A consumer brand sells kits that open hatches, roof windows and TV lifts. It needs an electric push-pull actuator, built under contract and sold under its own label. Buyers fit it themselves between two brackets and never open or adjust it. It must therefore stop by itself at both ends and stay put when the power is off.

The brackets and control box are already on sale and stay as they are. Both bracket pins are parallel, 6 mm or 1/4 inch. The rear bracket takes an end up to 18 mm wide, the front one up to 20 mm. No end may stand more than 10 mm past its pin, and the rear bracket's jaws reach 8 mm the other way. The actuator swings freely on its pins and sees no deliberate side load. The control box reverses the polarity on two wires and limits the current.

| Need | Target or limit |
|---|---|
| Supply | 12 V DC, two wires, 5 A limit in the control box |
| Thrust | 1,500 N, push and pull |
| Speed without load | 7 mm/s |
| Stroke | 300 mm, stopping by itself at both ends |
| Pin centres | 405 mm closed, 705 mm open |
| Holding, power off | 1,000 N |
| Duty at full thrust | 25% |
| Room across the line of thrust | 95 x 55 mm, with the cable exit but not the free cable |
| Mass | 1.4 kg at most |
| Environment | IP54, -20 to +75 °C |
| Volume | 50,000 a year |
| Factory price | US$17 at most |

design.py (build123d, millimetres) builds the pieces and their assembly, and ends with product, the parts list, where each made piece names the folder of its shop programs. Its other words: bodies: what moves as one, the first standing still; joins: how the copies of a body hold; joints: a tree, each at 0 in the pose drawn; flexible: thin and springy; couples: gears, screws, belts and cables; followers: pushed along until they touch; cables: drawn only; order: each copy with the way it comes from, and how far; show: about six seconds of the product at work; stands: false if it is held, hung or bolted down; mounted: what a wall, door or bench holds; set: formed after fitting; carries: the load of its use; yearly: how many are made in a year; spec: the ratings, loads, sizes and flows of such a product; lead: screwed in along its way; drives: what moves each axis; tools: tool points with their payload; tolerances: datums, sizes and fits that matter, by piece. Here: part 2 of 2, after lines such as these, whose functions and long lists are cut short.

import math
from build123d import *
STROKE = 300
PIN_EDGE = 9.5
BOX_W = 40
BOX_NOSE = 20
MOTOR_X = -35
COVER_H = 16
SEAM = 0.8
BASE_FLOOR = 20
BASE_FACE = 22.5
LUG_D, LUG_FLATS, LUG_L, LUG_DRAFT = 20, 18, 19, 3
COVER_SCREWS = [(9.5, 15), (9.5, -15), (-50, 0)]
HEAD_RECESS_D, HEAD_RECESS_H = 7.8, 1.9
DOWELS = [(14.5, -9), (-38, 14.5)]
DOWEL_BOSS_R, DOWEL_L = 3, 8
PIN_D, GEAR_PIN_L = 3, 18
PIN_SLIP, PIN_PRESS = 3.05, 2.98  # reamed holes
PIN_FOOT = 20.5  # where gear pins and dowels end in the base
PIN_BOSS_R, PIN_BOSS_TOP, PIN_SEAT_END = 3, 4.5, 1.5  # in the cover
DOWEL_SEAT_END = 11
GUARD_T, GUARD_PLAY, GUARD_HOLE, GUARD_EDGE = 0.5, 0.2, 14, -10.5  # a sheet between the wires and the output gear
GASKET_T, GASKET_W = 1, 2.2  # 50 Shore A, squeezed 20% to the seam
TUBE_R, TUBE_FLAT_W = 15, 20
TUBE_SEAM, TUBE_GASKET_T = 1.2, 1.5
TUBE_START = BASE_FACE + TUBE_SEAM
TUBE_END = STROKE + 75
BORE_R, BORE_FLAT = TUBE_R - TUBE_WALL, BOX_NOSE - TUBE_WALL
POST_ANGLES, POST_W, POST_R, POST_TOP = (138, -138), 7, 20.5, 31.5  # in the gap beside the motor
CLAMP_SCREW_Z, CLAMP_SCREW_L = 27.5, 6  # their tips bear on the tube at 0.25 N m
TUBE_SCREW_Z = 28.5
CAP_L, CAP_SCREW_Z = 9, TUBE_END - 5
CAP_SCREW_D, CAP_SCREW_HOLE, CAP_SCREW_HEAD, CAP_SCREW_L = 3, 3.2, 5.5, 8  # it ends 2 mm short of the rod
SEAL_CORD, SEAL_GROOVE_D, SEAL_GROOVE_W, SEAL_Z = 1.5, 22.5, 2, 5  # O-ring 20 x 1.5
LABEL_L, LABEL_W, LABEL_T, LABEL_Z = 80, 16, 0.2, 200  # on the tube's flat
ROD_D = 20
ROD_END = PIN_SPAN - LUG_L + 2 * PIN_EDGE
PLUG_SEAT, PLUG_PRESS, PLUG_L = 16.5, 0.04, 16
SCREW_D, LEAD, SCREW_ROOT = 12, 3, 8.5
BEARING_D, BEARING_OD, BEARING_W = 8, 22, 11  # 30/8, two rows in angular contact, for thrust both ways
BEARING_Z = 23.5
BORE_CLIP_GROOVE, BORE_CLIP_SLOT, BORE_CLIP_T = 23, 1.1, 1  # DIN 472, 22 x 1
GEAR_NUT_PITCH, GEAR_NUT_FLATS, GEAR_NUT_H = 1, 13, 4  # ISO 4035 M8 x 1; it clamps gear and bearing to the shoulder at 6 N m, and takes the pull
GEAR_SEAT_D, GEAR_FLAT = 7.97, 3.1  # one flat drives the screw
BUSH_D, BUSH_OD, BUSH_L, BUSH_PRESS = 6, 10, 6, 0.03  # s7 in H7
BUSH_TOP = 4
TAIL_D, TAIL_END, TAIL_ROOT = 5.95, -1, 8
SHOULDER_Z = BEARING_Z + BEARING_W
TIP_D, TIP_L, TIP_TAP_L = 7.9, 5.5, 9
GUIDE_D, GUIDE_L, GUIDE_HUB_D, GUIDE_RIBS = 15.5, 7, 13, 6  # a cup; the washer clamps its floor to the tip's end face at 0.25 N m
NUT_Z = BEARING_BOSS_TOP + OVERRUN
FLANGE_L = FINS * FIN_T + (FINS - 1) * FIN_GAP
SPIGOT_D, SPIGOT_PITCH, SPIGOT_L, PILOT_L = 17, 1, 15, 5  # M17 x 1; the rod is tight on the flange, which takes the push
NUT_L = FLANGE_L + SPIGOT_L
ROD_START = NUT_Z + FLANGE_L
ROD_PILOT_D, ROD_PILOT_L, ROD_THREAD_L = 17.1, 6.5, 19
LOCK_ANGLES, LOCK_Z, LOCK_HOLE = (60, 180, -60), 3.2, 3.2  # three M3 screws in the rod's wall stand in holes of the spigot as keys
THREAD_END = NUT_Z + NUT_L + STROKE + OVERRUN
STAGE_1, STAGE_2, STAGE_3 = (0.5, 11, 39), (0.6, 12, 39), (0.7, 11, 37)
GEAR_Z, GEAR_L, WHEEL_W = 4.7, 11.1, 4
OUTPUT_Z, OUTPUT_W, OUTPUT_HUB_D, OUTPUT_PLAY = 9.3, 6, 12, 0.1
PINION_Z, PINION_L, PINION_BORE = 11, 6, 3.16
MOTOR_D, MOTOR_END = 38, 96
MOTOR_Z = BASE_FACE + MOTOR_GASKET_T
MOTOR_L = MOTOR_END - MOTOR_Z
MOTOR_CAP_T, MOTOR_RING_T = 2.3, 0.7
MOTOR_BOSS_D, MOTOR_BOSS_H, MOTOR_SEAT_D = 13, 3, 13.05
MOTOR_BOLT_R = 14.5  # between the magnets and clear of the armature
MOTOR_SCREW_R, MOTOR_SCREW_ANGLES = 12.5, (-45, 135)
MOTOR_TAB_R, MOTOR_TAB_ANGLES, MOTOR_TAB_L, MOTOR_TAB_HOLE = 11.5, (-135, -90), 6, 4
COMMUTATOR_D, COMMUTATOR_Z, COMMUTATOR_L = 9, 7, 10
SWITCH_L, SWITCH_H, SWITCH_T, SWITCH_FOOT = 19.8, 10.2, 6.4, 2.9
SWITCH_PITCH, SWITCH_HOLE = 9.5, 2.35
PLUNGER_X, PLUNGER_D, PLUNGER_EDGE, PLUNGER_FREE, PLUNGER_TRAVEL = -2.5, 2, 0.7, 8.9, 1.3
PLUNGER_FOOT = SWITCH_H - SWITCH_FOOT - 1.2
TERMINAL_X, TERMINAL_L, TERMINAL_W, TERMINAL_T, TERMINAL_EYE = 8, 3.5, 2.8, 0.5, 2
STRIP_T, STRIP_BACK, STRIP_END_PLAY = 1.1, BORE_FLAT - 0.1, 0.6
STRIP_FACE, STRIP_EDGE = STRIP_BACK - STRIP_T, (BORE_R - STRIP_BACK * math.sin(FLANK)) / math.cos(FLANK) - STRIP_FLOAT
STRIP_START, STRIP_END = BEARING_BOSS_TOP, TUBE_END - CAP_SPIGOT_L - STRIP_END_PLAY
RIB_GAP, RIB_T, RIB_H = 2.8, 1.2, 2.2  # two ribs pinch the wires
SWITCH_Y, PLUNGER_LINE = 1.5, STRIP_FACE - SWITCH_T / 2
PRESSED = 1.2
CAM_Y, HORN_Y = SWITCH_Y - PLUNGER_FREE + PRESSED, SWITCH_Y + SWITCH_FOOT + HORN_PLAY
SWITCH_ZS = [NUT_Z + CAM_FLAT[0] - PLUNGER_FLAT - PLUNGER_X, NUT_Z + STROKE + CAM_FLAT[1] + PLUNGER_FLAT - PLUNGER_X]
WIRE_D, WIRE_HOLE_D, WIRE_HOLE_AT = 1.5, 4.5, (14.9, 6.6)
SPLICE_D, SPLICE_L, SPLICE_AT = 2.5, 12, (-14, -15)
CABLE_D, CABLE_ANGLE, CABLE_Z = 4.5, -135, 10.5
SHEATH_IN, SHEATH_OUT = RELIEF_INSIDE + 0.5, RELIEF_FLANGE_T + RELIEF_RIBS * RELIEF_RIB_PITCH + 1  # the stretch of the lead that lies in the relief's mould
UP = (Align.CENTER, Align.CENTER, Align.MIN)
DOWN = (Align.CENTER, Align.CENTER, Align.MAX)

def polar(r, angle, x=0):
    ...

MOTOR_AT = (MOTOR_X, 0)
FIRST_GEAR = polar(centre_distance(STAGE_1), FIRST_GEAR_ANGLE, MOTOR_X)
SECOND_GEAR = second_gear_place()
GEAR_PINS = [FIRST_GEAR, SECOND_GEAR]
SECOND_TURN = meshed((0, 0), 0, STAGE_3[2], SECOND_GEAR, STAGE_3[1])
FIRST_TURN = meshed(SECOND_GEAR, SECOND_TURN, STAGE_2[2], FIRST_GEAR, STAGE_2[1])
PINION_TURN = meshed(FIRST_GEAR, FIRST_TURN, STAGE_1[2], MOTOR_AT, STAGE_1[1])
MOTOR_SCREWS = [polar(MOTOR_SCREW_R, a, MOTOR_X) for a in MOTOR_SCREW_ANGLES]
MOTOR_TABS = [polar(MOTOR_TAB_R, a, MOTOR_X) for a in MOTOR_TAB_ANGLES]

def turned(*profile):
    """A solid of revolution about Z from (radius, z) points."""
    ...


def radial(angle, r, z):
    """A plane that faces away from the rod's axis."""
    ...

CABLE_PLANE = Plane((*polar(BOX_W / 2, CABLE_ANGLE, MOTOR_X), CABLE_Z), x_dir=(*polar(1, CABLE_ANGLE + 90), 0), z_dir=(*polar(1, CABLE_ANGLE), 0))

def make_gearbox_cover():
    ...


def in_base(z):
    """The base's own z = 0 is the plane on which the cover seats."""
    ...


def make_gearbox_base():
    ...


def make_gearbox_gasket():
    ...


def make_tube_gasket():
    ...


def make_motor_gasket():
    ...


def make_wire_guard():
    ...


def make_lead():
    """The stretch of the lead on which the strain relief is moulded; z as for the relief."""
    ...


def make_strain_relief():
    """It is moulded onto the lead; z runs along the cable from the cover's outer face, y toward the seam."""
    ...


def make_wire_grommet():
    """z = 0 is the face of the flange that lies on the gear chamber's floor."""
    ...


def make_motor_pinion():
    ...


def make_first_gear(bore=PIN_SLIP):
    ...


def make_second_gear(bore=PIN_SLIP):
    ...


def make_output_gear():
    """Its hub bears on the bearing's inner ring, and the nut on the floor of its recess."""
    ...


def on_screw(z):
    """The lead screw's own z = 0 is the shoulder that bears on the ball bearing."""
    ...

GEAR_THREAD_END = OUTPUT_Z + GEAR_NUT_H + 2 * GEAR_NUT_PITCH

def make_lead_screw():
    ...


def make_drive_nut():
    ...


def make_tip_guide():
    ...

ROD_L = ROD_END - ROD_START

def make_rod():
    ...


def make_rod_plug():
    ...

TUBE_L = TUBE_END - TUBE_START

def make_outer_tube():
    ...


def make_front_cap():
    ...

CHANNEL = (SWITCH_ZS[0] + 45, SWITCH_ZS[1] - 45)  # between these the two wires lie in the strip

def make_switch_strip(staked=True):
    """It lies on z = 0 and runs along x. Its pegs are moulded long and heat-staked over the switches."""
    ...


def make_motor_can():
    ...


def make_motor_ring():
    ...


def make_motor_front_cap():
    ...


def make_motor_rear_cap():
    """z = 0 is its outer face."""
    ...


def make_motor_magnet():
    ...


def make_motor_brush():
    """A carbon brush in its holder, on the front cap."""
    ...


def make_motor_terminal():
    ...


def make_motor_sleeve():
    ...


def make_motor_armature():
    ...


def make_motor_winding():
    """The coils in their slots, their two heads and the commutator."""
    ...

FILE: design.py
# Bought switches and diodes; a switch lies on a broad side, with its plunger toward +y. Its spring and contacts are left out

def make_switch_case():
    top = SWITCH_H - SWITCH_FOOT
    with BuildPart() as case:
        with Locations((0, top - SWITCH_H / 2)):
            Box(SWITCH_L, SWITCH_H, SWITCH_T, align=UP)
        chamfer(case.edges().filter_by(Axis.Z), 0.4)
        with GridLocations(SWITCH_PITCH, 0, 2, 1):
            Cylinder(SWITCH_HOLE / 2, SWITCH_T, align=UP, mode=Mode.SUBTRACT)
        with Locations(Location((PLUNGER_X, PLUNGER_FOOT - PLUNGER_TRAVEL, SWITCH_T / 2), (90, 0, 0))):
            Cylinder(PLUNGER_D / 2 + 0.05, top, align=DOWN, mode=Mode.SUBTRACT)
    return case.part


def make_switch_plunger():
    with BuildPart() as plunger:
        with Locations(Location((PLUNGER_X, (PLUNGER_FREE + PLUNGER_FOOT) / 2, SWITCH_T / 2), (90, 0, 0))):
            Cylinder(PLUNGER_D / 2, PLUNGER_FREE - PLUNGER_FOOT)
        fillet(plunger.edges().group_by(Axis.Y)[-1], PLUNGER_EDGE)
    return plunger.part


def make_switch_terminal():
    with BuildPart() as terminal:
        with Locations((0, -SWITCH_FOOT, SWITCH_T / 2)):
            Box(TERMINAL_T, TERMINAL_L, TERMINAL_W, align=(Align.CENTER, Align.MAX, Align.CENTER))
        with Locations(Location((0, -SWITCH_FOOT - TERMINAL_EYE, SWITCH_T / 2), (0, 90, 0))):
            Cylinder(0.45, 2, mode=Mode.SUBTRACT)
            Box(0.9, TERMINAL_L, 2, align=(Align.CENTER, Align.MAX, Align.CENTER), mode=Mode.SUBTRACT)  # forked, for the diode's lead
    return terminal.part


def make_diode():
    """DO-15, with its leads cropped; the cathode's band is toward +z."""
    with BuildPart() as diode:
        Cylinder(3.2 / 2, 7)
        chamfer(diode.edges().filter_by(GeomType.CIRCLE), 0.3)
        with Locations((0, 0, 2.3)):
            Cylinder(3.3 / 2, 1)
        Cylinder(0.85 / 2, 2 * TERMINAL_X + TERMINAL_T)
    return diode.part


def make_wire_splice():
    with BuildPart() as splice:
        Cylinder(SPLICE_D / 2, SPLICE_L)
        chamfer(splice.edges().filter_by(GeomType.CIRCLE), 0.4)
    return splice.part


def make_label():
    """It lies on z = 0, with its length along x."""
    with BuildPart() as label:
        with BuildSketch():
            RectangleRounded(LABEL_L, LABEL_W, 2)
        extrude(amount=LABEL_T)
    return label.part


# Standard parts

def cross_recess(span, depth, top):
    with BuildPart() as recess:
        with BuildSketch(Plane.XY.offset(top)):
            Rectangle(span, span / 4.5)
            Rectangle(span / 4.5, span)
        extrude(amount=-depth)
        with Locations((0, 0, top)):
            Cone(span / 6, span / 2 + 0.1, depth, align=DOWN, mode=Mode.INTERSECT)
    return recess.part


def pan_screw(d, length, head_d, head_h):
    with BuildPart() as screw:
        with BuildSketch(Plane.XZ):
            with BuildLine():
                Polyline((0, head_h), (0, -length), (0.38 * d, -length), (d / 2, 0.12 * d - length), (d / 2, 0), (head_d / 2, 0), (head_d / 2, 0.45 * head_h))
                RadiusArc((head_d / 2, 0.45 * head_h), (0.28 * head_d, head_h), -0.4 * head_d)
                Line((0.28 * head_d, head_h), (0, head_h))
            make_face()
        revolve(axis=Axis.Z)
        add(cross_recess(d, 0.75 * head_h, head_h), mode=Mode.SUBTRACT)
    return screw.part


def make_cover_screw():
    return pan_screw(4, 20, 7, 2.6)


def make_tube_screw():
    return pan_screw(4, 8, 7, 2.6)


def make_clamp_screw():
    return pan_screw(3, CLAMP_SCREW_L, 5.6, 2.4)


def make_motor_screw():
    return pan_screw(3, 8, 5.6, 2.4)


def make_motor_bolt():
    return pan_screw(3, MOTOR_L - 1, 5.6, 2.4)


def make_cap_screw():
    r, head = CAP_SCREW_D / 2, CAP_SCREW_HEAD / 2
    with BuildPart() as screw:
        add(turned((0, 0), (0, -CAP_SCREW_L), (r - 0.4, -CAP_SCREW_L), (r, 0.4 - CAP_SCREW_L), (r, r - head), (head, 0)))
        add(cross_recess(3.2, 1.8, 0), mode=Mode.SUBTRACT)
    return screw.part


def make_lock_screw():
    return pan_screw(3, 3, 5.6, 2.4)


def make_gear_nut():
    bore, flat, corner = BEARING_D / 2, GEAR_NUT_FLATS / 2, GEAR_NUT_FLATS / math.sqrt(3)
    with BuildPart() as nut:
        with BuildSketch():
            RegularPolygon(corner, 6)
        extrude(amount=GEAR_NUT_H)
        add(turned((bore, 0), (flat - 0.05, 0), (corner + 0.05, 0.8), (corner + 0.05, GEAR_NUT_H - 0.8), (flat - 0.05, GEAR_NUT_H), (bore, GEAR_NUT_H)), mode=Mode.INTERSECT)
    return nut.part


def ring(bore, outside, length, edge=0):
    with BuildPart() as part:
        Cylinder(outside / 2, length, align=UP)
        Cylinder(bore / 2, length, align=UP, mode=Mode.SUBTRACT)
        if edge:
            chamfer(part.edges().filter_by(GeomType.CIRCLE), edge)
    return part.part


def make_bearing_outer_ring():
    """With its two shields; balls and cage are left out."""
    r, shield, inner, w = BEARING_OD / 2, 9.4, 6.3, BEARING_W
    return turned((shield, 0), (r - 0.3, 0), (r, 0.3), (r, w - 0.3), (r - 0.3, w), (shield, w), (shield, w - 0.3), (inner, w - 0.3), (inner, 0.3), (shield, 0.3))


def make_bearing_inner_ring():
    return ring(BEARING_D, 12.5, BEARING_W, 0.3)


def make_tail_bush():
    return ring(BUSH_D, BUSH_OD + BUSH_PRESS, BUSH_L, 0.3)


def make_tip_washer():
    return ring(4.3, 12, 1)


def dowel_pin(length):
    r = PIN_D / 2
    return turned((0, 0), (r - 0.15, 0), (r, 0.5), (r, length - 0.5), (r - 0.15, length), (0, length))


def make_gear_pin():
    return dowel_pin(GEAR_PIN_L)


def make_dowel():
    return dowel_pin(DOWEL_L)


def make_rod_seal():
    with BuildPart() as seal:
        Torus((ROD_D + SEAL_CORD) / 2, SEAL_CORD / 2)
    return seal.part


def make_bearing_circlip():
    outer, width, lug, hole, gap = BORE_CLIP_GROOVE / 2, 2.5, 4.2, 2, 5.1
    reach, across = outer - lug + hole, gap / 2 + hole
    turn = math.asin(across / reach)
    with BuildPart() as clip:
        with BuildSketch() as flat:
            Circle(outer + width)
            with Locations((0, -0.2 * width)):
                Circle(outer - 0.8 * width, mode=Mode.SUBTRACT)
            with Locations(Rot(0, 0, math.degrees(turn)) * Pos(-gap / 4, -outer)):
                Rectangle(2 * hole + gap / 2, 2 * lug)
            mirror(about=Plane.YZ)
            Circle(outer, mode=Mode.INTERSECT)
            Rectangle(gap, 2 * outer, align=(Align.CENTER, Align.MAX), mode=Mode.SUBTRACT)
            fillet(flat.vertices(), 0.2 * width)
            with Locations(*[(side * across, -reach * math.cos(turn)) for side in (-1, 1)]):
                Circle(hole / 2, mode=Mode.SUBTRACT)
        extrude(amount=BORE_CLIP_T)
    return clip.part


LYING = Location((0, 0, BOX_W / 2), (-90, 0, 0))
FLIP = Rot(180, 0, 0)


def at(z, xy=(0, 0), turn=0):
    return LYING * Pos(*xy, z) * Rot(0, 0, turn)


def point(x, y, z):
    return [x, z, BOX_W / 2 - y]


def way(x, y, z):
    return [x, z, -y]


def side_on(angle, r, z):
    return LYING * radial(angle, r, z).location


SWITCH_PLACES = [LYING * Plane((STRIP_FACE - SWITCH_T, SWITCH_Y, z), x_dir=(0, 0, 1), z_dir=(1, 0, 0)).location for z in SWITCH_ZS]
DIODE_AT = (PLUNGER_LINE, SWITCH_Y + SWITCH_FOOT + TERMINAL_EYE)
MOTOR_PLACE = at(MOTOR_Z, MOTOR_AT)
LEAD_PLACE = LYING * CABLE_PLANE.location
SPLICE_Z = BASE_FLOOR - SPLICE_D / 2

if __name__ == "__main__":
    cover_screw, clamp_screw, motor_screw, short_screw = make_cover_screw(), make_clamp_screw(), make_motor_screw(), make_tube_screw()
    gear_pin, dowel, diode, lock_screw, motor_sleeve = make_gear_pin(), make_dowel(), make_diode(), make_lock_screw(), make_motor_sleeve()
    motor_ring, magnet, brush, motor_bolt, motor_terminal = make_motor_ring(), make_motor_magnet(), make_motor_brush(), make_motor_bolt(), make_motor_terminal()
    case, plunger, terminal = make_switch_case(), make_switch_plunger(), make_switch_terminal()
    assembly = Compound(children=[
        at(COVER_H) * make_gearbox_base(),  # Gearbox base-1
        at(0) * make_gearbox_cover(),  # Gearbox cover-1
        at(COVER_H - (GASKET_T - SEAM) / 2) * make_gearbox_gasket(),  # Gearbox gasket-1
        *[at(HEAD_RECESS_H, xy, 25) * FLIP * cover_screw for xy in COVER_SCREWS],  # Cover screw, thread lock
        *[at(PIN_FOOT - DOWEL_L, xy) * dowel for xy in DOWELS],  # Dowel
        *[at(PIN_FOOT - GEAR_PIN_L, xy) * gear_pin for xy in GEAR_PINS],  # Gear pin
        at(BUSH_TOP - BUSH_L) * make_tail_bush(),  # Tail bush-1
        LEAD_PLACE * make_strain_relief(),  # Strain relief-1
        LEAD_PLACE * make_lead(),  # Lead-1
        at(SPLICE_Z, SPLICE_AT) * Rot(0, 90, 0) * make_wire_splice(),  # Wire splice-1
        at(COVER_H + SEAM - GUARD_T) * make_wire_guard(),  # Wire guard-1
        at(BASE_FACE, MOTOR_AT) * make_motor_gasket(),  # Motor gasket-1
        MOTOR_PLACE * make_motor_front_cap(),  # Motor front cap-1
        at(MOTOR_Z + MOTOR_CAP_T + MOTOR_RING_T, MOTOR_AT) * make_motor_can(),  # Motor can-1
        at(MOTOR_END, MOTOR_AT) * make_motor_rear_cap(),  # Motor rear cap-1
        *[at(z, MOTOR_AT) * motor_ring for z in (MOTOR_Z + MOTOR_CAP_T, MOTOR_END - MOTOR_CAP_T - MOTOR_RING_T)],  # Motor ring
        *[MOTOR_PLACE * Rot(0, 0, a) * magnet for a in (25, 205)],  # Motor magnet
        *[MOTOR_PLACE * Rot(0, 0, a) * brush for a in (90, -90)],  # Motor brush
        *[at(MOTOR_END, (MOTOR_X + x, 0)) * motor_bolt for x in (MOTOR_BOLT_R, -MOTOR_BOLT_R)],  # Motor bolt
        *[at(MOTOR_Z, xy, a) * motor_terminal for xy, a in zip(MOTOR_TABS, MOTOR_TAB_ANGLES)],  # Motor terminal
        *[at(MOTOR_Z, xy, a) * motor_sleeve for xy, a in zip(MOTOR_TABS, MOTOR_TAB_ANGLES)],  # Motor sleeve
        MOTOR_PLACE * make_motor_armature(),  # Motor armature-1
        MOTOR_PLACE * make_motor_winding(),  # Motor winding-1
        *[at(BASE_FLOOR, xy) * FLIP * motor_screw for xy in MOTOR_SCREWS],  # Motor screw, thread lock
        at(PINION_Z, MOTOR_AT, PINION_TURN) * make_motor_pinion(),  # Motor pinion-1
        at(GEAR_Z + GEAR_L, FIRST_GEAR, FIRST_TURN) * FLIP * make_first_gear(),  # First gear-1
        at(GEAR_Z, SECOND_GEAR, SECOND_TURN) * make_second_gear(),  # Second gear-1
        at(OUTPUT_Z) * make_output_gear(),  # Output gear-1
        at(OUTPUT_Z) * make_gear_nut(),  # Gear nut, thread lock-1
        at(BEARING_Z) * make_bearing_outer_ring(),  # Bearing outer ring-1
        at(BEARING_Z) * make_bearing_inner_ring(),  # Bearing inner ring-1
        at(BEARING_Z - BORE_CLIP_T) * make_bearing_circlip(),  # Bearing circlip-1
        at(SHOULDER_Z) * make_lead_screw(),  # Lead screw-1
        at(THREAD_END) * make_tip_guide(),  # Tip guide-1
        at(THREAD_END + GUIDE_L) * make_tip_washer(),  # Tip washer-1
        at(THREAD_END + GUIDE_L + 1) * short_screw,  # Tip screw, thread lock-1
        at(NUT_Z) * make_drive_nut(),  # Drive nut-1
        at(ROD_START) * make_rod(),  # Rod-1
        at(ROD_END - PLUG_L) * make_rod_plug(),  # Rod plug-1
        *[side_on(a, ROD_D / 2, ROD_START + LOCK_Z) * lock_screw for a in LOCK_ANGLES],  # Rod screw, thread lock
        LYING * Plane((STRIP_BACK, 0, STRIP_START), x_dir=(0, 0, 1), z_dir=(-1, 0, 0)).location * make_switch_strip(),  # Switch strip-1
        *[place * case for place in SWITCH_PLACES],  # Limit switch
        *[place * Pos(0, -pressed) * plunger for place, pressed in zip(SWITCH_PLACES, (PRESSED, 0))],  # Switch plunger
        *[place * Pos(x, 0) * terminal for place in SWITCH_PLACES for x in (-TERMINAL_X, TERMINAL_X)],  # Switch terminal
        *[at(z, DIODE_AT) * Rot(flip, 0, 0) * diode for z, flip in zip(SWITCH_ZS, (180, 0))],  # Diode
        at(BASE_FLOOR, WIRE_HOLE_AT) * make_wire_grommet(),  # Wire grommet-1
        at(BASE_FACE - (TUBE_GASKET_T - TUBE_SEAM) / 2) * make_tube_gasket(),  # Tube gasket-1
        at(TUBE_START) * make_outer_tube(),  # Outer tube-1
        side_on(0, BOX_NOSE, TUBE_SCREW_Z) * short_screw,  # Tube screw, thread lock-1
        *[side_on(a, TUBE_R + CLAMP_SCREW_L, CLAMP_SCREW_Z) * clamp_screw for a in POST_ANGLES],  # Clamp screw, thread lock
        at(TUBE_END) * make_front_cap(),  # Front cap-1
        at(TUBE_END + SEAL_Z) * make_rod_seal(),  # Rod seal-1
        side_on(0, BOX_NOSE, CAP_SCREW_Z) * make_cap_screw(),  # Cap screw-1
        side_on(0, BOX_NOSE, LABEL_Z) * make_label(),  # Label-1
    ])

MOTOR = "permanent-magnet brushed DC motor 38 x 73, 12 V, 5500 rpm, 20 W, 30 W and 0.07 N m at 25% duty, with suppression capacitor"
SWITCH = "subminiature microswitch 20 x 10 x 6.4, pin plunger, operating position 8.4 +-0.3, normally closed, 10 A, short solder terminals"
BEARING = "double-row angular contact ball bearing 30/8-2Z, 8 x 22 x 11, 5.2 kN, static 2.6 kN"
PAN_M4 = "pan head screw JIS B 1111 M4x{}, cross recess, class 8.8"
DOWEL_PIN = "hardened dowel pin 3 m6 x {}, steel, ISO 8734"
PAINT = "#b4b5bb paint"


def thread(male, d, pitch, start, end):
    return {"male": male, "d": d, "pitch": pitch, "from": list(start), "to": list(end)}


def pan_m4(length, grams):
    return {"bought": PAN_M4.format(length), "material": "steel", "finish": "zinc steel", "grams": grams, "threads": [thread(True, 4, 0.7, (0, 0, 0), (0, 0, -length))]}


def motor_part(material, finish, grams, **more):
    return {"bought": MOTOR, "material": material, "finish": finish, "grams": grams, **more}


def copies(name, count):
    return [f"{name}-{k + 1}" for k in range(count)]


def route(*stations):
    """A cable's way through the frame: places, each with the direction in which it is passed."""
    return [["frame", point(*place), way(*heading)] for place, heading in stations]


def on_lead(r, across=0):
    """A place on the strain relief's axis, r from the motor's."""
    x, y = polar(r, CABLE_ANGLE, MOTOR_X)
    dx, dy = polar(across, CABLE_ANGLE + 90)
    return x + dx, y + dy, CABLE_Z


def pin_hole(centre, d, z):
    """A place on the wall of a hole."""
    return [centre[0] + d / 2, centre[1], z]


BEARING_SEAT, BUSH_SEAT = pin_hole((0, 0), BEARING_OD, in_base(BEARING_Z + BEARING_W / 2)), pin_hole((0, 0), BUSH_OD, BUSH_TOP - BUSH_L / 2)
MOTOR_STATOR = ["Motor can-1", "Motor front cap-1", "Motor rear cap-1", *(c for n in ("ring", "magnet", "brush", "bolt", "terminal", "sleeve") for c in copies(f"Motor {n}", 2))]
MOTOR_ROTOR = ["Motor armature-1", "Motor winding-1"]
SWITCH_COPIES = [[f"Limit switch-{k}", f"Switch plunger-{k}", f"Switch terminal-{2 * k - 1}", f"Switch terminal-{2 * k}"] for k in (1, 2)]
FRONT, REAR, RIGHT, LEFT = [0, 1, 0], [0, -1, 0], [1, 0, 0], [-1, 0, 0]
FORWARD, BACK = (0, 0, 1), (0, 0, -1)
OUTWARD, INWARD = (*polar(1, CABLE_ANGLE), 0), (*polar(-1, CABLE_ANGLE), 0)
LEAD_IN, LEAD_OUT = BOX_W / 2 - SHEATH_IN, BOX_W / 2 + SHEATH_OUT
LEAD_END, LEAD_HEADING = (-98, -18, 6), (-0.75, 0.66, 0)  # only the start of the 800 mm lead is drawn
REAR_Z, FRONT_Z = SWITCH_ZS
UNDER = (STRIP_FACE - 0.8, SWITCH_Y + SWITCH_FOOT + 1)  # where the return wire passes under the switches' terminals
TAB_Z = MOTOR_Z - MOTOR_TAB_L
(GROMMET_X, GROMMET_Y), (SPLICE_X, SPLICE_Y) = WIRE_HOLE_AT, SPLICE_AT
ON_GUARD, ON_FLOOR = COVER_H + SEAM + WIRE_D / 2 + 0.1, BASE_FLOOR - WIRE_D / 2 - 0.1  # levels of the two wires behind the guard

product = {
    "name": "Electric linear actuator, 12 V, 1500 N, 300 mm stroke",
    "yearly": 50000,
    "pieces": {
        "Gearbox base": {"folder": "gearbox_base", "material": "zinc", "finish": PAINT},
        "Gearbox cover": {"folder": "gearbox_cover", "material": "zinc", "finish": PAINT},
        "Gearbox gasket": {"folder": "gearbox_gasket", "material": "rubber NBR", "finish": "#6e1a18 rubber"},
        "Tube gasket": {"folder": "tube_gasket", "material": "rubber NBR", "finish": "#b3262a rubber"},
        "Motor gasket": {"folder": "motor_gasket", "material": "card", "finish": "#b3262a plastic"},  # oiled gasket fibre
        "Strain relief": {"folder": "strain_relief", "material": "TPE", "finish": "black rubber"},
        "Wire guard": {"folder": "wire_guard", "material": "PET", "finish": "white plastic"},
        "Wire grommet": {"folder": "wire_grommet", "material": "TPE", "finish": "black rubber"},
        "Motor pinion": {"folder": "motor_pinion", "material": "alloy steel 42CrMo4", "finish": "blackened steel"},
        "First gear": {"folder": "first_gear", "material": "sintered steel", "finish": "blackened steel"},
        "Second gear": {"folder": "second_gear", "material": "sintered steel", "finish": "blackened steel"},
        "Output gear": {"folder": "output_gear", "material": "sintered steel", "finish": "blackened steel"},
        "Lead screw": {"folder": "lead_screw", "material": "steel C45", "finish": "steel",
                       "threads": [thread(True, BEARING_D, GEAR_NUT_PITCH, (0, 0, on_screw(TAIL_ROOT)), (0, 0, on_screw(GEAR_THREAD_END)))]},
        "Drive nut": {"folder": "drive_nut", "material": "acetal (POM)", "finish": "white plastic",
                      "threads": [thread(True, SPIGOT_D, SPIGOT_PITCH, (0, 0, FLANGE_L + PILOT_L), (0, 0, NUT_L))]},
        "Tip guide": {"folder": "tip_guide", "material": "acetal (POM)", "finish": "white plastic"},
        "Rod": {"folder": "rod", "material": "aluminium 6061-T6", "finish": "aluminium",
                "threads": [thread(False, SPIGOT_D, SPIGOT_PITCH, (0, 0, ROD_PILOT_L), (0, 0, ROD_THREAD_L))]},
        "Rod plug": {"folder": "rod_plug", "material": "aluminium 6061-T6", "finish": "aluminium"},
        "Outer tube": {"folder": "outer_tube", "material": "aluminium 6063-T6", "finish": "aluminium"},
        "Front cap": {"folder": "front_cap", "material": "PA6-GF30", "finish": "black plastic"},
        "Switch strip": {"folder": "switch_strip", "material": "PBT-GF30", "set": True, "finish": "black plastic"},
        "Motor can": motor_part("steel", "#d2d3d6 paint", 90),
        "Motor front cap": motor_part("aluminium", "#d2d3d6 paint", 18, threads=[thread(False, 3, 0.5, (*polar(MOTOR_SCREW_R, a), 0), (*polar(MOTOR_SCREW_R, a), COMMUTATOR_Z - 0.5)) for a in MOTOR_SCREW_ANGLES]),
        "Motor rear cap": motor_part("aluminium", "#d2d3d6 paint", 14),
        "Motor ring": motor_part("fibre", "#a8322e plastic", 0.2),
        "Motor magnet": motor_part("ferrite", "dark grey plastic", 31),
        "Motor brush": motor_part("carbon", "black plastic", 1.2),
        "Motor bolt": motor_part("steel", "zinc steel", 4.3),
        "Motor terminal": motor_part("brass", "brass", 0.06),
        "Motor sleeve": motor_part("nylon", "black plastic", 0.04),
        "Motor armature": motor_part("steel", "steel", 76),
        "Motor winding": motor_part("copper", "copper", 40),
        "Limit switch": {"bought": SWITCH, "material": "pbt", "finish": "grey plastic", "grams": 1.3},
        "Switch plunger": {"bought": SWITCH, "material": "pbt", "finish": "red plastic", "grams": 0.02},
        "Switch terminal": {"bought": SWITCH, "material": "brass", "finish": "silver-plated", "grams": 0.03},
        "Diode": {"bought": "Schottky diode 5 A 200 V, axial, DO-15", "finish": "black plastic", "grams": 0.4},
        "Lead": {"bought": "two-core cable 2 x 0.5 mm2, TPE sheath 4.5, cut to 800", "material": "TPE", "finish": "black rubber", "grams": 0.6},  # the stretch in the relief; the rest is among the cables
        "Wire splice": {"bought": "heat-shrink solder splice for 0.5 mm2, 2.5 x 12", "material": "polyolefin", "finish": "black plastic", "grams": 0.2},
        "Label": {"bought": "self-adhesive polyester label 80 x 16 x 0.2, printed: 12 V DC, connect only to the control box, never to a battery", "material": "PET", "finish": "white plastic", "grams": 0.35},
        "Bearing outer ring": {"bought": BEARING, "material": "bearing steel", "finish": "ground steel", "grams": 13},
        "Bearing inner ring": {"bought": BEARING, "material": "bearing steel", "finish": "ground steel", "grams": 7},
        "Bearing circlip": {"bought": "bore circlip DIN 472 22 x 1, groove 23 x 1.1", "material": "spring steel", "finish": "blackened spring steel", "grams": 1, "flexible": True},
        "Gear nut, thread lock": {"bought": "ISO4035 M8x1"},
        "Tail bush": {"bought": "sintered bronze bush 6 x 10 x 6", "material": "sintered bronze SINT-A50, oil-soaked", "finish": "bronze, brass-coloured", "grams": 2},
        "Gear pin": {"bought": DOWEL_PIN.format(GEAR_PIN_L), "material": "hardened steel, 60 HRC", "finish": "ground steel", "grams": 1},
        "Dowel": {"bought": DOWEL_PIN.format(DOWEL_L), "material": "hardened steel, 60 HRC", "finish": "ground steel", "grams": 0.44},
        "Rod seal": {"bought": "ORING 20x1.5"},
        "Tip washer": {"bought": "large or penny washer ISO7093 M4, 12 x 1, zinc steel", "material": "steel", "finish": "zinc steel", "grams": 0.8},
        "Cover screw, thread lock": pan_m4(20, 2.6),
        "Tube screw, thread lock": pan_m4(8, 1.4),
        "Tip screw, thread lock": pan_m4(8, 1.4),
        "Clamp screw, thread lock": {"bought": "ISO7045 M3x6"},
        "Motor screw, thread lock": {"bought": "ISO7045 M3x8"},
        "Rod screw, thread lock": {"bought": "ISO7045 M3x3"},
        "Cap screw": {"bought": "countersunk thread-forming screw for plastics WN 1413 K30x8", "material": "steel", "finish": "zinc steel", "grams": 0.45,
                      "threads": [thread(True, CAP_SCREW_D, -1.34, (0, 0, -1.5), (0, 0, -CAP_SCREW_L))]},
    },
    "bodies": {
        "frame": ["Gearbox base-1"],
        "rod": ["Drive nut-1", "Rod-1", "Rod plug-1", *copies("Rod screw, thread lock", 3)],
        "screw": ["Lead screw-1", "Bearing inner ring-1", "Output gear-1", "Gear nut, thread lock-1", "Tip guide-1", "Tip washer-1", "Tip screw, thread lock-1"],
        "second gear": ["Second gear-1"],
        "first gear": ["First gear-1"],
        "rotor": [*MOTOR_ROTOR, "Motor pinion-1"],
        "rear plunger": ["Switch plunger-1"],
        "front plunger": ["Switch plunger-2"],
    },
    "joins": [
        *[[pin, "Gearbox base-1", "press"] for pin in copies("Gear pin", 2) + copies("Dowel", 2)],
        ["Tail bush-1", "Gearbox cover-1", "press"],
        ["Bearing inner ring-1", "Lead screw-1", "press"],  # a j6 fit, drawn at its nominal size; shoulder, hub and nut carry the thrust
        ["Motor pinion-1", "Motor armature-1", "press"],
        ["Rod plug-1", "Rod-1", "press"],  # in a fixture that clocks both by their holes; 4 degrees off still clears the pin
        ["Strain relief-1", "Lead-1", "overmould"],
        ["Label-1", "Outer tube-1", "glue"],
        *[["Switch strip-1", switch, "stake"] for switch in copies("Limit switch", 2)],
        *[[f"Diode-{k + 1}", tab, "solder"] for k, parts in enumerate(SWITCH_COPIES) for tab in parts[2:]],
    ],
    "joints": [
        # The limit switches end the stroke. The bearing boss and the tip guide stop the nut 4 mm further on, if a switch fails
        {"name": "stroke", "type": "slide", "on": "frame", "moves": "rod", "at": point(0, 0, TUBE_END), "axis": FRONT, "range": [0, STROKE]},
        {"name": "screw", "type": "hinge", "on": "frame", "moves": "screw", "at": point(0, 0, BEARING_Z), "axis": FRONT},
        {"name": "second gear", "type": "hinge", "on": "frame", "moves": "second gear", "at": point(*SECOND_GEAR, GEAR_Z), "axis": FRONT},
        {"name": "first gear", "type": "hinge", "on": "frame", "moves": "first gear", "at": point(*FIRST_GEAR, GEAR_Z), "axis": FRONT},
        {"name": "rotor", "type": "hinge", "on": "frame", "moves": "rotor", "at": point(*MOTOR_AT, MOTOR_Z), "axis": FRONT},
        *[{"name": name, "type": "slide", "on": "frame", "moves": name, "at": point(DIODE_AT[0], CAM_Y, z + PLUNGER_X), "axis": [0, 0, -1], "range": [-pressed, PLUNGER_TRAVEL - pressed]}
          for name, z, pressed in zip(("rear plunger", "front plunger"), SWITCH_ZS, (PRESSED, 0))],
    ],
    "couples": [
        {"follows": "screw", "drive": "stroke", "ratio": -360 / LEAD, "between": ["Lead screw-1", "Drive nut-1"]},
        {"follows": "second gear", "drive": "screw", "ratio": -STAGE_3[2] / STAGE_3[1], "between": ["Second gear-1", "Output gear-1"]},
        {"follows": "first gear", "drive": "second gear", "ratio": -STAGE_2[2] / STAGE_2[1], "between": ["First gear-1", "Second gear-1"]},
        {"follows": "rotor", "drive": "first gear", "ratio": -STAGE_1[2] / STAGE_1[1], "between": ["Motor pinion-1", "First gear-1"]},
    ],
    "followers": [{"joint": name, "between": [f"Switch plunger-{k}", "Drive nut-1"], "toward": -1} for k, name in ((1, "rear plunger"), (2, "front plunger"))],
    # 0.07 N m x 38.8 x 0.75 turns the screw with 2.04 N m, which at 35% gives 1500 N, in push and in pull.
    # The peak is that at 5 A. The actuator has no cut-out of its own: the outside controller must limit the current, or a blocked rod draws 17 A and gives about 6500 N.
    # Unpowered, the thread and the drag of the gears hold the load. 7 mm/s is the speed without load; at full thrust it is 5.5
    "drives": [{"joint": "stroke", "by": ["Motor can-1", "Motor armature-1"], "rated": 1500, "peak": 1900, "speed": 7}],
    # Supply: one rail, 12 V DC, 4 A at full thrust and 5 A at most, from an outside reversing controller with a 5 A current limit and a fuse, through the two-core lead.
    # Motor: the red core goes to its first terminal. The black core is spliced to the strip's black wire, and passes the rear switch, the link wire, the front switch and the return wire to its second.
    # Limit switches: normally closed, 10 A. Each cuts the motor at its end of the stroke, and the 5 A diode across it lets the reversed supply drive off again.
    # With the red core positive the rod goes out. The wires are soldered to their terminals and sleeved; solder and sleeves are not drawn
    "cables": [
        {"d": CABLE_D, "finish": "black rubber", "through": route((on_lead(LEAD_OUT), OUTWARD), ((-68, -29.5, 10), (-1, -0.3, -0.1)), ((-79, -30.5, 8.5), (-1, 0.1, -0.1)), (LEAD_END, LEAD_HEADING))},
        *[{"d": WIRE_D, "finish": colour, "through": route(((*LEAD_END[:2], LEAD_END[2] + side), LEAD_HEADING), ((LEAD_END[0] - 12, LEAD_END[1] + 14, LEAD_END[2] + 4 * side), (-0.55, 0.8, 0.2 * side)))}
          for colour, side in (("red plastic", 0.9), ("black plastic", -0.9))],
        {"d": WIRE_D, "finish": "red plastic", "through": route((on_lead(LEAD_IN, -0.8), INWARD), ((*polar(MOTOR_TAB_R - 1, CABLE_ANGLE, MOTOR_X), 14.5), FORWARD), ((*polar(MOTOR_TAB_R - 1, CABLE_ANGLE, MOTOR_X), TAB_Z + 1.3), FORWARD))},
        {"d": WIRE_D, "finish": "black plastic", "through": route(
            (on_lead(LEAD_IN, 0.8), INWARD), ((-37, -10.5, 12), (1, -0.3, 0.6)), ((-27, -14.3, 17.6), (1, -0.2, 0.3)), ((SPLICE_X - SPLICE_L / 2, SPLICE_Y, SPLICE_Z), (1, 0, 0)))},
        {"d": WIRE_D, "finish": "black plastic", "through": route(
            ((SPLICE_X + SPLICE_L / 2, SPLICE_Y, SPLICE_Z), (1, 0, 0)), ((0, -14.8, ON_FLOOR), (1, 0.1, 0)), ((8, -8, ON_FLOOR), (0.7, 0.7, 0)), ((14.3, -1.2, 18.2), (0.25, 1, -0.15)),
            ((14.6, 2.8, ON_GUARD), (0, 1, 0)), ((GROMMET_X - 0.8, GROMMET_Y, 20.5), FORWARD), ((GROMMET_X - 0.8, GROMMET_Y, 24), FORWARD), ((*DIODE_AT, REAR_Z - TERMINAL_X - TERMINAL_T / 2), FORWARD))},
        {"d": WIRE_D, "finish": "black plastic", "through": route(
            ((*DIODE_AT, REAR_Z + TERMINAL_X + TERMINAL_T / 2), FORWARD), ((DIODE_AT[0], 2, REAR_Z + 24), (0, -0.4, 1)), ((STRIP_FACE - 0.8, -RIB_GAP / 4, CHANNEL[0] - 2), FORWARD),
            ((STRIP_FACE - 0.8, -RIB_GAP / 4, CHANNEL[1] + 2), FORWARD), ((DIODE_AT[0], 2, FRONT_Z - 24), (0, 0.4, 1)), ((*DIODE_AT, FRONT_Z - TERMINAL_X - TERMINAL_T / 2), FORWARD))},
        {"d": WIRE_D, "finish": "red plastic", "through": route(
            ((UNDER[0] - 0.25, UNDER[1], FRONT_Z + TERMINAL_X), BACK), ((*UNDER, FRONT_Z - 12), BACK), ((STRIP_FACE - 0.8, RIB_GAP / 4, CHANNEL[1] + 2), BACK), ((STRIP_FACE - 0.8, RIB_GAP / 4, CHANNEL[0] - 2), BACK),
            ((*UNDER, REAR_Z + 12), BACK), ((*UNDER, REAR_Z - 11), BACK), ((GROMMET_X + 0.8, GROMMET_Y, 24), BACK), ((GROMMET_X + 0.8, GROMMET_Y, 20.5), BACK), ((16.2, 2.8, ON_GUARD), (0, -1, 0)),
            ((15.6, -2.2, ON_GUARD), (-0.4, -1, 0)), ((8.8, -8.6, ON_GUARD), (-0.7, -0.7, 0)), ((0, -16, ON_GUARD), (-1, -0.3, 0)), ((-7, -17, ON_GUARD), (-1, 0, 0)), ((-22, -17, ON_GUARD), (-1, 0, 0)),
            ((MOTOR_X, -MOTOR_TAB_R - 1, TAB_Z + 1.3), (-1, 0.3, 0)))},
    ],
    "order": [
        {"put": ["Gearbox base-1"]},
        {"put": ["Wire grommet-1"], "from": REAR, "travel": 10},
        {"put": copies("Gear pin", 2) + copies("Dowel", 2), "from": REAR, "travel": 10},
        {"group": "screw", "steps": [{"put": ["Lead screw-1"]}, {"put": ["Bearing outer ring-1", "Bearing inner ring-1"], "from": REAR, "travel": 40}]},  # pressed by its inner ring
        {"put": ["@screw"], "from": REAR, "travel": THREAD_END + TIP_L},
        {"put": ["Bearing circlip-1"], "from": REAR, "travel": 30},
        {"put": ["Tube gasket-1"], "from": FRONT, "travel": THREAD_END},
        {"put": ["Drive nut-1"], "from": FRONT, "travel": THREAD_END + TIP_L - NUT_Z + 2, "lead": LEAD, "at": point(0, 0, NUT_Z)},
        {"put": ["Tip guide-1"], "from": FRONT, "travel": 12},
        {"put": ["Tip washer-1"], "from": FRONT, "travel": 5},
        {"put": ["Tip screw, thread lock-1"], "from": FRONT, "travel": 12},
        {"group": "rod", "steps": [{"put": ["Rod-1"]}, {"put": ["Rod plug-1"], "from": FRONT, "travel": 22}]},
        {"put": ["@rod"], "from": FRONT, "travel": ROD_L},  # both threads are timed: it is tight on the flange when its holes meet the spigot's, with the two pin holes parallel
        *[{"put": [f"Rod screw, thread lock-{k + 1}"], "from": way(*polar(1, a), 0), "travel": 8} for k, a in enumerate(LOCK_ANGLES)],
        *[{"group": f"switch {k}", "steps": [{"put": parts}, {"put": [f"Diode-{k}"], "from": way(0, 1, 0), "travel": 10}]} for k, parts in enumerate(SWITCH_COPIES, 1)],
        {"group": "strip", "steps": [{"put": ["Switch strip-1"]}, *[{"put": [f"@switch {k}"], "from": LEFT, "travel": 10} for k in (1, 2)]]},

        {"group": "tube", "steps": [{"put": ["Outer tube-1"]}, {"put": ["@strip"], "from": REAR, "travel": TUBE_L}]},
        {"put": ["@tube"], "from": FRONT, "travel": ROD_END - TUBE_START + 2},  # the strip's two wires are drawn through the grommet as it comes
        {"put": ["Tube screw, thread lock-1"], "from": RIGHT, "travel": 12},
        *[{"put": [f"Clamp screw, thread lock-{k + 1}"], "from": way(*polar(1, a), 0), "travel": 12} for k, a in enumerate(POST_ANGLES)],
        {"group": "cap", "steps": [{"put": ["Front cap-1"]}, {"put": ["Rod seal-1"], "from": FRONT, "travel": 8}]},
        {"put": ["@cap"], "from": FRONT, "travel": 45},
        {"put": ["Cap screw-1"], "from": RIGHT, "travel": 12},
        {"group": "motor", "steps": [{"put": MOTOR_STATOR + MOTOR_ROTOR}, {"put": ["Motor pinion-1"], "from": REAR, "travel": 10}, {"put": ["Motor gasket-1"], "from": REAR, "travel": 15}]},
        {"put": ["@motor"], "from": FRONT, "travel": 30},
        {"put": copies("Motor screw, thread lock", 2), "from": REAR, "travel": 30},
        {"put": ["Gearbox gasket-1"], "from": REAR, "travel": 25},
        {"group": "lead", "steps": [{"put": ["Lead-1"]}, {"put": ["Strain relief-1"], "from": way(*OUTWARD), "travel": 25}]},  # moulded on
        {"put": ["@lead"], "from": REAR, "travel": 20},
        {"put": ["Wire splice-1"], "from": REAR, "travel": 20},  # the splice and both motor tabs are soldered before the gears go in
        {"put": ["Wire guard-1"], "from": REAR, "travel": 25},
        {"put": ["Output gear-1"], "from": REAR, "travel": 30},
        {"put": ["Gear nut, thread lock-1"], "from": REAR, "travel": 20},
        {"put": ["First gear-1"], "from": REAR, "travel": 20},
        {"put": ["Second gear-1"], "from": REAR, "travel": 20},  # gears, pins and thread are greased for life
        {"group": "cover", "steps": [{"put": ["Gearbox cover-1"]}, {"put": ["Tail bush-1"], "from": FRONT, "travel": 22}]},
        {"put": ["@cover"], "from": REAR, "travel": 25},
        {"put": copies("Cover screw, thread lock", 3), "from": REAR, "travel": 25},  # at 1.2 N m; the thread lock also seals their through holes
        {"put": ["Label-1"], "from": RIGHT, "travel": 12},
    ],
    "show": [{"move": {"stroke": STROKE}, "seconds": 3}, {"move": {"stroke": 0}, "seconds": 3}],
    "carries": [{"on": ["Rod-1"], "newtons": 1500, "way": REAR}],
    "tools": [{"on": "Rod-1", "at": point(0, 0, ROD_END - PIN_EDGE), "payload_kg": 153}],
    "tolerances": {
        "Gearbox base": {"general": "ISO 2768-mK", "datums": [[COVER_SCREWS[2][0] + 2.7, 0, 0], BEARING_SEAT, pin_hole(DOWELS[1], PIN_PRESS, in_base(BASE_FLOOR) - 1)], "features": [
            {"at": BEARING_SEAT, "size": "H7", "ra": 1.6},
            {"at": pin_hole(MOTOR_AT, MOTOR_SEAT_D, in_base(BASE_FLOOR)), "size": "H8", "position": 0.04},
            *[{"at": pin_hole(xy, PIN_PRESS, in_base(BASE_FLOOR) - 1), "size": "H7", "position": 0.02} for xy in GEAR_PINS + DOWELS]]},
        "Gearbox cover": {"general": "ISO 2768-mK", "datums": [[COVER_SCREWS[2][0] + 2.7, 0, COVER_H], BUSH_SEAT, pin_hole(DOWELS[1], PIN_SLIP, DOWEL_SEAT_END + 2)], "features": [
            {"at": BUSH_SEAT, "size": "H7", "ra": 1.6},
            *[{"at": pin_hole(xy, PIN_SLIP, end + 2), "size": "H7", "position": 0.02} for places, end in ((GEAR_PINS, PIN_SEAT_END), (DOWELS, DOWEL_SEAT_END)) for xy in places]]},
        "Rod": {"general": "ISO 2768-mK", "features": [{"at": [PLUG_SEAT / 2, 0, ROD_L - 2], "size": "JS7"}]},
        "Rod plug": {"general": "ISO 2768-mK", "features": [{"at": [(PLUG_SEAT + PLUG_PRESS) / 2, 0, PLUG_L - 2], "size": "js7"}]},
        "Lead screw": {"general": "ISO 2768-mK", "features": [
            {"at": [BEARING_D / 2, 0, -BEARING_W / 2], "size": [-0.002, 0.007], "ra": 0.8},
            {"at": [-GEAR_SEAT_D / 2, 0, on_screw(BEARING_Z - 4)], "size": "h8"},
            {"at": [TAIL_D / 2, 0, on_screw(BUSH_TOP - 2)], "size": "js8", "ra": 0.8}]},
        "Outer tube": {"general": "ISO 2768-mK", "features": [{"at": [-BORE_R, 0, TUBE_L / 2], "size": [-0.2, 0.25]}]},
    },
    "stands": False,
    "mounted": ["Gearbox cover-1"],  # it hangs on a pin through the lug and one through the rod, and may swing on them
    "spec": {"size": [ROD_END + LUG_L, None, None], "grams": 1200, "volts": 12, "watts": 48, "ip": 54, "celsius": [-20, 75],
             "loads": [{"on": "Rod-1", "newtons": 1500, "way": FRONT, "at": point(0, 0, ROD_END - PIN_EDGE)}]},
}
